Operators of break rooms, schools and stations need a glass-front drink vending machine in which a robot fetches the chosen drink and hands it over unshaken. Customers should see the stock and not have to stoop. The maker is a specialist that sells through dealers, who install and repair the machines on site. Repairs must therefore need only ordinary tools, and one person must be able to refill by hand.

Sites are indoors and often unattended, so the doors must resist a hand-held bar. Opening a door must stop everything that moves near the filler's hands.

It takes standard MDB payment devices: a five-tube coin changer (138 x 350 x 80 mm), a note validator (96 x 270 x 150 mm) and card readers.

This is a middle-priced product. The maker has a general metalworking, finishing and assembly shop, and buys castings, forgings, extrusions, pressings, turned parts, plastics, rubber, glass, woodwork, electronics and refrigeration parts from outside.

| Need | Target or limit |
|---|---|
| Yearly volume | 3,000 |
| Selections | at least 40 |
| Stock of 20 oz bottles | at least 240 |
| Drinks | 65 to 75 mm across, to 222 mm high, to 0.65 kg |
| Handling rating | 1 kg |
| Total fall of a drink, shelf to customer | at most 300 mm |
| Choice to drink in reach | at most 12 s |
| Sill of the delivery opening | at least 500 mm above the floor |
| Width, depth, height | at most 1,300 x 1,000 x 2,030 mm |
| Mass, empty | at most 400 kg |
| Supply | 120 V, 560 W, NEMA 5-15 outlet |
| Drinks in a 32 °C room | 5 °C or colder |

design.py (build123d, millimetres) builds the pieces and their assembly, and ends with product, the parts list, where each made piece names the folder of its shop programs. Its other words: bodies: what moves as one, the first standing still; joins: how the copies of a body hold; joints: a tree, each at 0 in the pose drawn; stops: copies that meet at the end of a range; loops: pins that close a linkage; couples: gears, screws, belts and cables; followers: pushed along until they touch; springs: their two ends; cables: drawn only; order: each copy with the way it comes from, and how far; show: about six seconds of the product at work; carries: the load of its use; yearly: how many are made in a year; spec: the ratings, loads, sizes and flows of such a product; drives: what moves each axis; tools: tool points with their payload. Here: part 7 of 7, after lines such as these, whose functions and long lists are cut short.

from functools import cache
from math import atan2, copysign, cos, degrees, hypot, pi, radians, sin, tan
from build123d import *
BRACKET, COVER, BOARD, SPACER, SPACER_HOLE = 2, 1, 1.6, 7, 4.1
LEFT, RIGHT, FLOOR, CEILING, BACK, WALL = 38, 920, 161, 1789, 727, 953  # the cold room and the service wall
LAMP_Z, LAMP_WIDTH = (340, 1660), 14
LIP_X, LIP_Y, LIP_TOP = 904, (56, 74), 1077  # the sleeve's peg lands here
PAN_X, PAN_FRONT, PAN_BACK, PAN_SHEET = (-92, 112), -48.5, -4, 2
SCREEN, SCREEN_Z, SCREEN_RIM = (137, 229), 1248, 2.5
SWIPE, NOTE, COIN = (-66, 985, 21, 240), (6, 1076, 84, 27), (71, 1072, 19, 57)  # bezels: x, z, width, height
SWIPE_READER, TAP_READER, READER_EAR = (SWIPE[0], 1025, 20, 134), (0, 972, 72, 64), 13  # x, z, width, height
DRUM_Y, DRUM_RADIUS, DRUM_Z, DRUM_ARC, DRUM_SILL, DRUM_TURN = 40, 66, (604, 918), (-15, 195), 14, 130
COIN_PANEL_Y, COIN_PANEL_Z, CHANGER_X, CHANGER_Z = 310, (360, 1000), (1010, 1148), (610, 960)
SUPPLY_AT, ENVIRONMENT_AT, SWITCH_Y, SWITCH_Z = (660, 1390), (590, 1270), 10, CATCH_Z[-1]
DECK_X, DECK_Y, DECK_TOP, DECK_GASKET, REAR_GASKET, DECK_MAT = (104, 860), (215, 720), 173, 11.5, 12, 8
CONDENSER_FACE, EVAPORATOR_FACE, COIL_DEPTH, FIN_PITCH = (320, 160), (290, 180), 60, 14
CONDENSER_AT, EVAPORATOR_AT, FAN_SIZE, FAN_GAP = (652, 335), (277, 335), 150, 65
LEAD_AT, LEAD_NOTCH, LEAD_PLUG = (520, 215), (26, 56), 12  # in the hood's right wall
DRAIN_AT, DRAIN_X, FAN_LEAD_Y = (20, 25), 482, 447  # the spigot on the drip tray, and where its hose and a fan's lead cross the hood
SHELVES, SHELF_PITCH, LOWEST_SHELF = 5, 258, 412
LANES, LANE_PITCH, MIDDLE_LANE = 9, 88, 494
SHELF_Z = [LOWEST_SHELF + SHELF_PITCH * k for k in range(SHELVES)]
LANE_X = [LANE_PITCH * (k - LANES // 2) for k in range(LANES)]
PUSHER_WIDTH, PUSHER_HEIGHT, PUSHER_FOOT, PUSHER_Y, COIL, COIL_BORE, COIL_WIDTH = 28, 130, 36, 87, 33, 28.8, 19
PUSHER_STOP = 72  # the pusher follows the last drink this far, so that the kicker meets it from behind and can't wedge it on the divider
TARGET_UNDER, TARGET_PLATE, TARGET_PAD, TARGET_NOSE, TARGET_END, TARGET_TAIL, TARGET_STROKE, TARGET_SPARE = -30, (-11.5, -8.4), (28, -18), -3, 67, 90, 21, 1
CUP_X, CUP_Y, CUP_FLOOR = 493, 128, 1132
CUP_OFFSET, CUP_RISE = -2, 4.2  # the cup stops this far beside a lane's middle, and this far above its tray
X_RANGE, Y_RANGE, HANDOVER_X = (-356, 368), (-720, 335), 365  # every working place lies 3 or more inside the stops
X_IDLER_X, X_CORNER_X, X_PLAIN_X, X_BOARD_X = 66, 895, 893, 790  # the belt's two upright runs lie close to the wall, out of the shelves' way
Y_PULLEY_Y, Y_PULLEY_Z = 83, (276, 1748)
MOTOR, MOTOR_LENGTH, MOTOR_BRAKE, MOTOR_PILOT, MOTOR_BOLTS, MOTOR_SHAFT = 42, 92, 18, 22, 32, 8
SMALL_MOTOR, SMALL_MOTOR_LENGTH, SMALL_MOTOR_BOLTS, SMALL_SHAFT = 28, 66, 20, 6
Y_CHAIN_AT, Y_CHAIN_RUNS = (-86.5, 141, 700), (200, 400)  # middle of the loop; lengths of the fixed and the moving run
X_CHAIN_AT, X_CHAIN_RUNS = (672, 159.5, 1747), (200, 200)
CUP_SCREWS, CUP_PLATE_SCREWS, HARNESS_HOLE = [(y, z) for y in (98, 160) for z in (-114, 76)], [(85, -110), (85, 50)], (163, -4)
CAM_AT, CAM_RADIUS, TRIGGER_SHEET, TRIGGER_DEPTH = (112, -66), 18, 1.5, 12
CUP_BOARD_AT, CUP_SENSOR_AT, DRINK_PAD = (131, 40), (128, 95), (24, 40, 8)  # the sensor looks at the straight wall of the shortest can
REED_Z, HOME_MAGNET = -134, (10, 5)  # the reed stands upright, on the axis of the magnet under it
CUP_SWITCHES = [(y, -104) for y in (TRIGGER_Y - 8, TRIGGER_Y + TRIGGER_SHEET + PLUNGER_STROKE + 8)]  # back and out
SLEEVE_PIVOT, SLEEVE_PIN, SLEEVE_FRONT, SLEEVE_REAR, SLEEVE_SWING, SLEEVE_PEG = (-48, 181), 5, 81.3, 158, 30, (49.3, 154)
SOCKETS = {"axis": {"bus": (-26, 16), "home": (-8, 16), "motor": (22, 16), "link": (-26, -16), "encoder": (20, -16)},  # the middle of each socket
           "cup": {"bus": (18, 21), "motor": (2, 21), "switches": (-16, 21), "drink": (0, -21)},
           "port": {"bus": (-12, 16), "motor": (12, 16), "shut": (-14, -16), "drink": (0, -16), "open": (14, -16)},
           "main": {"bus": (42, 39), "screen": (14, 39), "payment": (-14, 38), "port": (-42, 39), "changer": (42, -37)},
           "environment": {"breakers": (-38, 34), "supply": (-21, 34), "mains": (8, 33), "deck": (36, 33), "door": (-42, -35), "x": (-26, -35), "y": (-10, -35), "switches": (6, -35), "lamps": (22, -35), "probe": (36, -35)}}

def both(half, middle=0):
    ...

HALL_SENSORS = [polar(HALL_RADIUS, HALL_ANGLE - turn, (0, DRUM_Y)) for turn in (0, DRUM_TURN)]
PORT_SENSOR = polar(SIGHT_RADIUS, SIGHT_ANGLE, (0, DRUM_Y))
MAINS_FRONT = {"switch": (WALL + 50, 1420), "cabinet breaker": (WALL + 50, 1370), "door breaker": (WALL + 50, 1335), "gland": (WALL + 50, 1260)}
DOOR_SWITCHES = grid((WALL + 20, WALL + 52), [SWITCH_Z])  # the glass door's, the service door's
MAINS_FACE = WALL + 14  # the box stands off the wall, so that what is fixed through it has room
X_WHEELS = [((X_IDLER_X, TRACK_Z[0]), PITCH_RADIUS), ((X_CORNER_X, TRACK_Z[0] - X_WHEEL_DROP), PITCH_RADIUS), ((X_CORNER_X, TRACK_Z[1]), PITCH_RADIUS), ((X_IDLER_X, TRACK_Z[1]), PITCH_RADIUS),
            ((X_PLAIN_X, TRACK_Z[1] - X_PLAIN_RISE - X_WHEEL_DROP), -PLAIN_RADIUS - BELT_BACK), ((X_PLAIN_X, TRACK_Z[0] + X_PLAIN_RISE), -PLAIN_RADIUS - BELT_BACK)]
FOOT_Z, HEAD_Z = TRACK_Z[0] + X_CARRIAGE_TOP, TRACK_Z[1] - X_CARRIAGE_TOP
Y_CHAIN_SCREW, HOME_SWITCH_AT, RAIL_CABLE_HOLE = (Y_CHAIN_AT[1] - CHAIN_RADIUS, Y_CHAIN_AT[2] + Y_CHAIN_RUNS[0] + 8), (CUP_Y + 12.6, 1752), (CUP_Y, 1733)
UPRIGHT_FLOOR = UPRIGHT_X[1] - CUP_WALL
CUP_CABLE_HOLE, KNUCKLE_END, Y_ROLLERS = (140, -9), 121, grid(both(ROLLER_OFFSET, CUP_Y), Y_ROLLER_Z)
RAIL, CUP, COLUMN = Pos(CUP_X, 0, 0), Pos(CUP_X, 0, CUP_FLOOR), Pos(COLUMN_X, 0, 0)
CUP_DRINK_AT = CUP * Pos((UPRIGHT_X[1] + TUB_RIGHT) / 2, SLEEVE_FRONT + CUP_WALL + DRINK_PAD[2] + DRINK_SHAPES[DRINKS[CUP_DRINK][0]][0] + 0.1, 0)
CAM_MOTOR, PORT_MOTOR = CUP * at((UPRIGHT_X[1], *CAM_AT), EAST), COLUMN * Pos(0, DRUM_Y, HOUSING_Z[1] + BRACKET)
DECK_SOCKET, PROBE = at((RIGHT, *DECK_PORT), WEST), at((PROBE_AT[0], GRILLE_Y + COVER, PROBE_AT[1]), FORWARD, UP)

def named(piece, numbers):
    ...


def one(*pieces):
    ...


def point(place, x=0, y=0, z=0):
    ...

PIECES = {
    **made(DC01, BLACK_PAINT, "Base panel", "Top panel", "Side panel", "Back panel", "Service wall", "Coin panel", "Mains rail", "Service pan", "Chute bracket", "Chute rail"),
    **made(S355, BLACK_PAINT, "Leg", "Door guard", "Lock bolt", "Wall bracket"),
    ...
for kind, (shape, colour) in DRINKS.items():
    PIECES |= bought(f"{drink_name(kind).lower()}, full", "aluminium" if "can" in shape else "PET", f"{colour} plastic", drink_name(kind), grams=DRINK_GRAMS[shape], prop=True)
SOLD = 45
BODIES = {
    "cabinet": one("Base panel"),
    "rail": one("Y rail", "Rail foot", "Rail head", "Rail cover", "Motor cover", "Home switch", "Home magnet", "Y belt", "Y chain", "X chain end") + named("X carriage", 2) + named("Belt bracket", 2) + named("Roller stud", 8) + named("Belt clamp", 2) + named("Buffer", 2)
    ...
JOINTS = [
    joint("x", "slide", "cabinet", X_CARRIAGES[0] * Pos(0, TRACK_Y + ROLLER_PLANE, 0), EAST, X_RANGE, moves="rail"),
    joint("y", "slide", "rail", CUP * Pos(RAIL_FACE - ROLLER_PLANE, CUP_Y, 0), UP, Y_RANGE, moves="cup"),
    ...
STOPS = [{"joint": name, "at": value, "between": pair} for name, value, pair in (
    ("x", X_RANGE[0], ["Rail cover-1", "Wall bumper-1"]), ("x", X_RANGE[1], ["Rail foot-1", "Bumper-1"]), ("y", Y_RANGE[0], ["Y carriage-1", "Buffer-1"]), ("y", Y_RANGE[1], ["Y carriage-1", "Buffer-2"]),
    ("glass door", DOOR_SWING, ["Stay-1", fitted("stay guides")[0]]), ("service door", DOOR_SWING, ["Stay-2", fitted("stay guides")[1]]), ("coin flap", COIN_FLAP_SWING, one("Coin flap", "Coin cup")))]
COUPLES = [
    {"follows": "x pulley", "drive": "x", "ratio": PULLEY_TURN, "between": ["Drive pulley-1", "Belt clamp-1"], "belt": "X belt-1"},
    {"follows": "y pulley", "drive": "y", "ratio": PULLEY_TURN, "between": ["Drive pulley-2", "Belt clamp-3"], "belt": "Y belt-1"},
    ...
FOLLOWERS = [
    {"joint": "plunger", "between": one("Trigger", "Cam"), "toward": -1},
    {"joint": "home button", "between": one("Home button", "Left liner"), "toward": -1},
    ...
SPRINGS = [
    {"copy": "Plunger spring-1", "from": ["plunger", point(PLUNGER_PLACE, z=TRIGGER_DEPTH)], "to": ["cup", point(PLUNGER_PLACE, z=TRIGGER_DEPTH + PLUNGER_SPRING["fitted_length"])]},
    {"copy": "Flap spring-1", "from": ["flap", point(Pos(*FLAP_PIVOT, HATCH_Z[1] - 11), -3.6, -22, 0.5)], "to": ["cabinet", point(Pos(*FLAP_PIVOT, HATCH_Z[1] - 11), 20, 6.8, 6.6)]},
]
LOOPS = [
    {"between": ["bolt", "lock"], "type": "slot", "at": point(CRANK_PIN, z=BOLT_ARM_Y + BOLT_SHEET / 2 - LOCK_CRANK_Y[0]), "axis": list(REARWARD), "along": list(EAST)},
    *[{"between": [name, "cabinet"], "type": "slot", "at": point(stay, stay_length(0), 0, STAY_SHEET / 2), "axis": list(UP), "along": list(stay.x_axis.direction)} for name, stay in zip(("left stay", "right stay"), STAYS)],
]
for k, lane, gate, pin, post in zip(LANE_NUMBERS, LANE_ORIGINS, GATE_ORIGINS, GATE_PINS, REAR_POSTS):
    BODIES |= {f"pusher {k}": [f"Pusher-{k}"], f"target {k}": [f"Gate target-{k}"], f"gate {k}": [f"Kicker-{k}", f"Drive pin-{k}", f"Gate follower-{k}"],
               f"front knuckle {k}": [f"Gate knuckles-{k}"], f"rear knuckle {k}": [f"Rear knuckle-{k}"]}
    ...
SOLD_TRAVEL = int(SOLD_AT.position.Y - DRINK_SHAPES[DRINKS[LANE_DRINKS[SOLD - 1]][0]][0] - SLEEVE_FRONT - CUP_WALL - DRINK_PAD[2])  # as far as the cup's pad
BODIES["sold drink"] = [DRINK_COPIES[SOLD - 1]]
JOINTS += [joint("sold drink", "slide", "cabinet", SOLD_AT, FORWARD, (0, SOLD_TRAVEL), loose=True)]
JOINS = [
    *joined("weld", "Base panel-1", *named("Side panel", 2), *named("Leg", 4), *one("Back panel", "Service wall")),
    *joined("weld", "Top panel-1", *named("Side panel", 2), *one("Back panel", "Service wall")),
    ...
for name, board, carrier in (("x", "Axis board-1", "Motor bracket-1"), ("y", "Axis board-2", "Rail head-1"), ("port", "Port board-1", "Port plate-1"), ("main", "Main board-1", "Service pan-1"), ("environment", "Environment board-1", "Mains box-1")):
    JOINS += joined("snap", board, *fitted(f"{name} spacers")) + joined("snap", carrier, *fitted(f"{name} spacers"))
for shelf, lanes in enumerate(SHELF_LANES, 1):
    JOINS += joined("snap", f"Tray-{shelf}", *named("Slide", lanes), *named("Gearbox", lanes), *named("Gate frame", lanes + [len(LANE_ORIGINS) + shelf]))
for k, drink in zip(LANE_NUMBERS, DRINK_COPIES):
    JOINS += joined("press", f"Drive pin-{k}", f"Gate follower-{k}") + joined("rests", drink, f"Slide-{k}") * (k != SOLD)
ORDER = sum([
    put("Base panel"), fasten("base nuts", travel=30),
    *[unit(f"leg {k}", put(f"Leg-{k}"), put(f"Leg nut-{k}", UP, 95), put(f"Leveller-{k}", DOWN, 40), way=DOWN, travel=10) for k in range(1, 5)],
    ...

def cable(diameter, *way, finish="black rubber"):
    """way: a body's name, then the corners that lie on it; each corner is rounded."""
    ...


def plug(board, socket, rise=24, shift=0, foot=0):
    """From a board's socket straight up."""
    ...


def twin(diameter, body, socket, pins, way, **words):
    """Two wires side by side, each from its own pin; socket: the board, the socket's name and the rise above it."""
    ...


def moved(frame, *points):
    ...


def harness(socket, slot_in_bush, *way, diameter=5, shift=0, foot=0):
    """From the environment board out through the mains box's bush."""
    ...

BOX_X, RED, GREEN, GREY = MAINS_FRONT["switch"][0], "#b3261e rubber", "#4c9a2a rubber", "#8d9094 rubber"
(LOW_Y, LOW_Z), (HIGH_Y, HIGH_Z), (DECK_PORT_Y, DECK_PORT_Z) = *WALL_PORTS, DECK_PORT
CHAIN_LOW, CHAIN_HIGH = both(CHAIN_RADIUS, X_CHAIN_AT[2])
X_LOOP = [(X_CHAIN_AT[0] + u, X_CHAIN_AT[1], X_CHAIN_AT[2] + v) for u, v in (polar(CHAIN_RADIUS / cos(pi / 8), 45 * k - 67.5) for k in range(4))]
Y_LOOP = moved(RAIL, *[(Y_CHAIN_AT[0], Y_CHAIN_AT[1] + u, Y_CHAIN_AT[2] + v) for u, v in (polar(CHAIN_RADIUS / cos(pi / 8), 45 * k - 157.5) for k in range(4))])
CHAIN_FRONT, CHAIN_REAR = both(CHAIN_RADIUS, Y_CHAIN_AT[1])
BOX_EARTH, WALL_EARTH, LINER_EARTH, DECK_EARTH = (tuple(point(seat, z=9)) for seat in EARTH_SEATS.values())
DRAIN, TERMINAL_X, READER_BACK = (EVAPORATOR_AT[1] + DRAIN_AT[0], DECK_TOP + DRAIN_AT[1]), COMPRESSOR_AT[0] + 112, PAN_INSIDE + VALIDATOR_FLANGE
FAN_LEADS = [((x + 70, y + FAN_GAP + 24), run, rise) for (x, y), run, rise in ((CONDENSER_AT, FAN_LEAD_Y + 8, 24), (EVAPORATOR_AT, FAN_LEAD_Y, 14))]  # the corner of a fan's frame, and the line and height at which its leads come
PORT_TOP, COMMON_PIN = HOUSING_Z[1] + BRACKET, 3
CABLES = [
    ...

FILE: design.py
    *[cable(2.5, "cabinet", DECK_EARTH, (802, 520, DECK_TOP + rise), (802, run + 3, DECK_TOP + rise), (x - 8, run + 3, DECK_TOP + rise), (x - 8, y, DECK_TOP + rise), finish=GREEN) for (x, y), run, rise in FAN_LEADS],
    cable(7, "cabinet", (RIGHT - 37, DECK_PORT_Y, DECK_PORT_Z + 2), (866, DECK_PORT_Y, DECK_PORT_Z + 2), (866, LEAD_AT[0], LEAD_AT[1] + 2), (812, LEAD_AT[0], LEAD_AT[1] + 2), (812, 575, 260), (TERMINAL_X, 575, 260)),  # neutral, compressor and fans
    *[cable(4, "cabinet", (TERMINAL_X, 575, 214 + rise), (813, 575, 214 + rise), (813, 535, DECK_TOP + rise), (813, run - 2, DECK_TOP + rise), (x, run - 2, DECK_TOP + rise), (x, y, DECK_TOP + rise)) for (x, y), run, rise in FAN_LEADS],
    cable(8, "cabinet", (EVAPORATOR_AT[0] + EVAPORATOR_FACE[0] / 2 + 7, *DRAIN), (DRAIN_X, *DRAIN), (DRAIN_X, 478, DRAIN[1] - 2), (DRAIN_X + 8, 490, DECK_TOP + 6.2), finish="clear"),  # the drain hose
    cable(5, "cabinet", (BOX_X - 5, 486, 1423), (BOX_X - 5, 590, 1430), (MAINS_FACE + 14, 590, 1430)),  # switch to power supply
    cable(5, "cabinet", (BOX_X, 486, 1416), (BOX_X, 535, 1416), (1014, 560, 1330), plug("environment", "mains", 38)[::-1]),
    *[cable(2.5, "cabinet", (MAINS_FACE + 14, 590, z), (x, 590, z), plug("environment", "supply", x - MAINS_FACE - SPACER - BOARD, pin)[::-1], finish=finish) for x, z, pin, finish in ((997, 1416, -2, RED), (992, 1410, 2, "black rubber"))],
    *[cable(2.5, "cabinet", (BOX_X, 504, z), (BOX_X, ENVIRONMENT_AT[0] + SOCKETS["environment"]["breakers"][0] + pin, z), plug("environment", "breakers", 27, pin)[::-1], finish=RED)
      for z, pin in zip(both(3, MAINS_FRONT["door breaker"][1]) + both(3, MAINS_FRONT["cabinet breaker"][1]), (-6, -2, 2, 6))],
    harness("switches", (-9, 5), (994, 430, 1265), (DOOR_SWITCHES[0][0], 400, SWITCH_Z), (DOOR_SWITCHES[0][0], SWITCH_Y + 30, SWITCH_Z), diameter=3, shift=2.5),
    harness("switches", (-9, -2), (994, 420, 1258), (DOOR_SWITCHES[1][0], 390, SWITCH_Z), (DOOR_SWITCHES[1][0], SWITCH_Y + 30, SWITCH_Z), diameter=3, shift=-2.5),
    harness("x", (-5, -9), (998, 440, 1251), (998, 440, LOW_Z - 2), (998, LOW_Y, LOW_Z - 2), (RIGHT - 25, LOW_Y, LOW_Z - 2), (RIGHT - 50, 152, LOW_Z - 2), (RIGHT - 150, 152, LOW_Z - 2), plug("x", "bus", 50)[::-1]),
    *[cable(diameter, "cabinet", plug("x", socket, rise), (X_CORNER_X - 45, y, X_WHEELS[1][0][1]), (X_CORNER_X - MOTOR / 2, y, X_WHEELS[1][0][1])) for socket, diameter, rise, y in (("motor", 5, 45, 118), ("encoder", 4, 70, 134))],
    harness("y", (-3, 10), (1000, 450, 1270), (1000, 450, HIGH_Z), (1000, HIGH_Y, HIGH_Z), (RIGHT - 40, HIGH_Y, HIGH_Z), (410, HIGH_Y, CHAIN_LOW + 10), (410, X_CHAIN_AT[1], CHAIN_LOW + 10), (455, X_CHAIN_AT[1], CHAIN_LOW + 1.5), X_LOOP,
            "rail", (452, X_CHAIN_AT[1], CHAIN_HIGH), (452, X_CHAIN_AT[1] - 6, 1740), plug("y", "bus", 26)[::-1]),
    *[cable(diameter, "rail", plug("y", socket, Y_PULLEY_Z[1] - HEAD_Z - SPACER - BOARD + rise), moved(RAIL, (x, Y_PULLEY_Y + MOTOR / 2, Y_PULLEY_Z[1]))) for socket, diameter, rise, x in (("motor", 5, -8, 22), ("encoder", 4, -12, 12))],
    *twin(1.3, "rail", ("y", "home", 27), both(1), moved(RAIL, (-45, 129, 1735.5), (-88, 129, 1735.5), (-88, 124, 1766), (-88, HOME_SWITCH_AT[0] - 6, 1766))),
    cable(5, "rail", plug("y", "link", 22), moved(RAIL, (-50, 126, 1731.5), (-79.5, 126, 1731.5), (-79.5, 128, 1680), (-79.5, 128, 1010), (Y_CHAIN_AT[0], 128, 980), (Y_CHAIN_AT[0], CHAIN_FRONT, 940)), Y_LOOP,
          "cup", moved(CUP, (Y_CHAIN_AT[0], CHAIN_REAR, HARNESS_HOLE[1]), (-57.5, *HARNESS_HOLE), (-57.5, 153, 8)), plug("cup", "bus", 10)[::-1], finish=GREY),

    *twin(1.6, "cup", ("cup", "motor", 9), both(1.25), moved(CUP, (-56, *CUP_CABLE_HOLE), (-15, *CUP_CABLE_HOLE), (5, CAM_AT[0], -25), (5, CAM_AT[0], CAM_AT[1] + SMALL_MOTOR / 2)), finish=RED),
    *twin(1.1, "cup", ("cup", "switches", 8), (-3, COMMON_PIN), moved(CUP, (-56.5, 91, -5), (-56.5, 91, -105), (-56.5, *CUP_SWITCHES[0]), (UPRIGHT_FLOOR - 10, *CUP_SWITCHES[0])), finish=GREY),
    *twin(1.1, "cup", ("cup", "switches", 10), (-1, COMMON_PIN), moved(CUP, (-58.5, 91, -5), (-58.5, 91, -128), (-58.5, CUP_SWITCHES[1][0], -128), (-58.5, *CUP_SWITCHES[1]), (UPRIGHT_FLOOR - 10, *CUP_SWITCHES[1])), finish=GREY),
    *twin(1.1, "cup", ("cup", "switches", 12), (1, COMMON_PIN), moved(CUP, (-60.5, 91, -5), (-60.5, 91, REED_Z), (-56, CUP_Y, REED_Z), (UPRIGHT_FLOOR - 6, CUP_Y, REED_Z)), finish=GREY),
    cable(2, "cup", plug("cup", "drink", 10), moved(CUP, (-58, *CUP_SENSOR_AT), (UPRIGHT_FLOOR - 9, *CUP_SENSOR_AT)), finish=GREY),
    harness("lamps", (4, 11), (1007, 458, 1271), (1007, 458, HIGH_Z + 5.5), (1007, HIGH_Y + 3, HIGH_Z + 5.5), (LEFT + 2, HIGH_Y + 3, HIGH_Z + 5.5), (LEFT + 2, HIGH_Y + 3, CEILING - 4), (LEFT + 2, 16, CEILING - 4), (LEFT + 2, 16, LAMP_Z[1]), diameter=3, shift=-2.5),
    harness("lamps", (9, 8), (1012, 458, 1268), (1012, 458, HIGH_Z - 5.5), (1012, HIGH_Y, HIGH_Z - 5.5), (RIGHT - 12, HIGH_Y, HIGH_Z - 5.5), (RIGHT - 3, HIGH_Y, 1690), (RIGHT - 3, 60, 1690), (RIGHT - 10, 40, 1690), (RIGHT - 10, 40, LAMP_Z[1]), diameter=3, shift=2.5),
    harness("probe", (2, -11), (1005, 446, 1249), (1005, 446, LOW_Z + 5), (1005, LOW_Y + 4, LOW_Z + 5), (RIGHT - 4, LOW_Y + 4, LOW_Z + 5), (RIGHT - 4, LOW_Y + 8, 262), moved(PROBE, (-28, 0, 5), (-15, 0, 5)), diameter=3),
    harness("deck", (9, -5), (1012, 452, 1255), (1012, 452, DECK_PORT_Z - 3), (1000, DECK_PORT_Y, DECK_PORT_Z - 3), (WALL + 5, DECK_PORT_Y, DECK_PORT_Z - 3), diameter=7, foot=14),
    harness("door", (4, 3), (1007, 400, 1263), (1124, 300, 1130), (1124, 38, 1130), "service door", (1140, 4, 1425), plug("main", "bus", 30)[::-1], diameter=6),  # it twists along the hinge
    cable(5, "service door", plug("main", "changer", 30), (1146, 8, 1503), "cabinet", (1134, 44, 1200), (1134, 280, 1200), (1060, 280, 1040), (1060, 280, CHANGER_Z[1])),
    cable(4, "service door", plug("main", "screen"), moved(COLUMN, (0, -14, SCREEN_Z + 85), (0, PAN_FRONT, SCREEN_Z + 85)), finish=GREY),
    cable(5, "service door", plug("main", "payment", 30), moved(COLUMN, (-52, -14, 1340), (-60, -14, 1100), (NOTE[0] - 48, -14, 1100))),
    cable(3, "service door", moved(COLUMN, (NOTE[0] - 48, -20, 1070), (SWIPE[0], -20, 1070), (SWIPE[0], READER_BACK, 1070))),
    cable(3, "service door", moved(COLUMN, (SWIPE[0], READER_BACK, TAP_READER[1]), (SWIPE[0], -20, TAP_READER[1]), (-20, -20, TAP_READER[1]), (-20, READER_BACK, TAP_READER[1]))),
    cable(5, "service door", plug("main", "port", 34), moved(COLUMN, (-64, -4, 1340), (-64, -4, 1025), (-10, 100, 1000)), plug("port", "bus", 30)[::-1]),
    *twin(1.6, "service door", ("port", "motor", 62), both(1.25), moved(PORT_MOTOR, (0, 0, SMALL_MOTOR_LENGTH + 15), (0, 0, SMALL_MOTOR_LENGTH)), finish=RED),
    *[cable(2, "service door", plug("port", socket, 16), moved(COLUMN, (1.2 * x, 64, PORT_TOP + 25), (x, y, PORT_TOP + 25), (x, y, PORT_TOP + 9)), finish=GREY) for socket, (x, y) in zip(("open", "shut", "drink"), HALL_SENSORS + [PORT_SENSOR])],
]


def plunge(cam_angle, target_travel, drink_travel, seconds):
    return {"move": {"cam": cam_angle, f"target {SOLD}": target_travel, "sold drink": drink_travel, f"pusher {SOLD}": max(-drink_travel, PUSHER_STOP - PUSHER_Y)}, "seconds": seconds, "steady": True}


# The sleeve's peg lands on the lip, and the cup sinks on until the sleeve has swept the drink through the flap.
# The show runs this with an empty cup, which then fetches the sold drink.
LANDING = LIP_TOP + 3.5 - CUP_FLOOR - SLEEVE_PEG[1]
HANDOVER = LIP_TOP + 3.5 - CUP_FLOOR - SLEEVE_PIVOT[1] - (SLEEVE_PEG[0] - SLEEVE_PIVOT[0]) * sin(radians(SLEEVE_SWING)) - (SLEEVE_PEG[1] - SLEEVE_PIVOT[1]) * cos(radians(SLEEVE_SWING))
product = {
    "name": "Glass-front drink vending machine with XY picker",
    "yearly": 3000,
    "pieces": PIECES, "bodies": BODIES, "joins": JOINS, "joints": JOINTS, "stops": STOPS, "loops": LOOPS, "couples": COUPLES, "followers": FOLLOWERS, "springs": SPRINGS, "cables": CABLES, "order": ORDER,
    "drives": [
        {"joint": "x", "by": one("X motor", "X motor shaft"), "rated": 60, "peak": 120, "speed": 390},
        {"joint": "y", "by": one("Axis motor", "Axis motor shaft"), "rated": 60, "peak": 120, "speed": 390, "brake": True},
        {"joint": "cam", "by": one("Plunger motor", "Plunger motor shaft"), "rated": 2, "peak": 4, "speed": 300},
        {"joint": "port", "by": one("Port motor", "Port motor shaft"), "rated": 0.6, "peak": 1.2, "speed": 90},
    ],
    "tools": [{"on": "Cup base-1", "at": point(CUP_DRINK_AT), "payload_kg": 1}],
    "carries": [{"on": named("Tray", [SHELVES]), "newtons": 450}],
    "show": [
        {"move": {"port": -DRUM_TURN, "x": HANDOVER_X, "y": LANDING + 10}, "seconds": 1.5},
        {"move": {"y": round(HANDOVER) + 1}, "seconds": 0.8, "steady": True},
        {"move": {"y": LANDING + 10}, "seconds": 0.4},
        {"move": {"port": 0, "x": MIDDLE_LANE + LANE_X[-1] + CUP_OFFSET - CUP_X, "y": SHELF_Z[-1] + CUP_RISE - CUP_FLOOR}, "seconds": 1.8},
        plunge(41, 0, 0, 0.15), plunge(82, 8, 8, 0.2), plunge(102, 12, 20, 0.1), plunge(112, 14, 36, 0.1), plunge(150, TARGET_STROKE, SOLD_TRAVEL, 0.2),
        plunge(215, TARGET_STROKE, SOLD_TRAVEL, 0.25), plunge(325, 0, SOLD_TRAVEL, 0.4), plunge(360, 0, SOLD_TRAVEL, 0.15),
    ],
    "spec": {"size": [1176, 907, 1872], "grams": 346000, "volts": 120, "watts": 560},
}
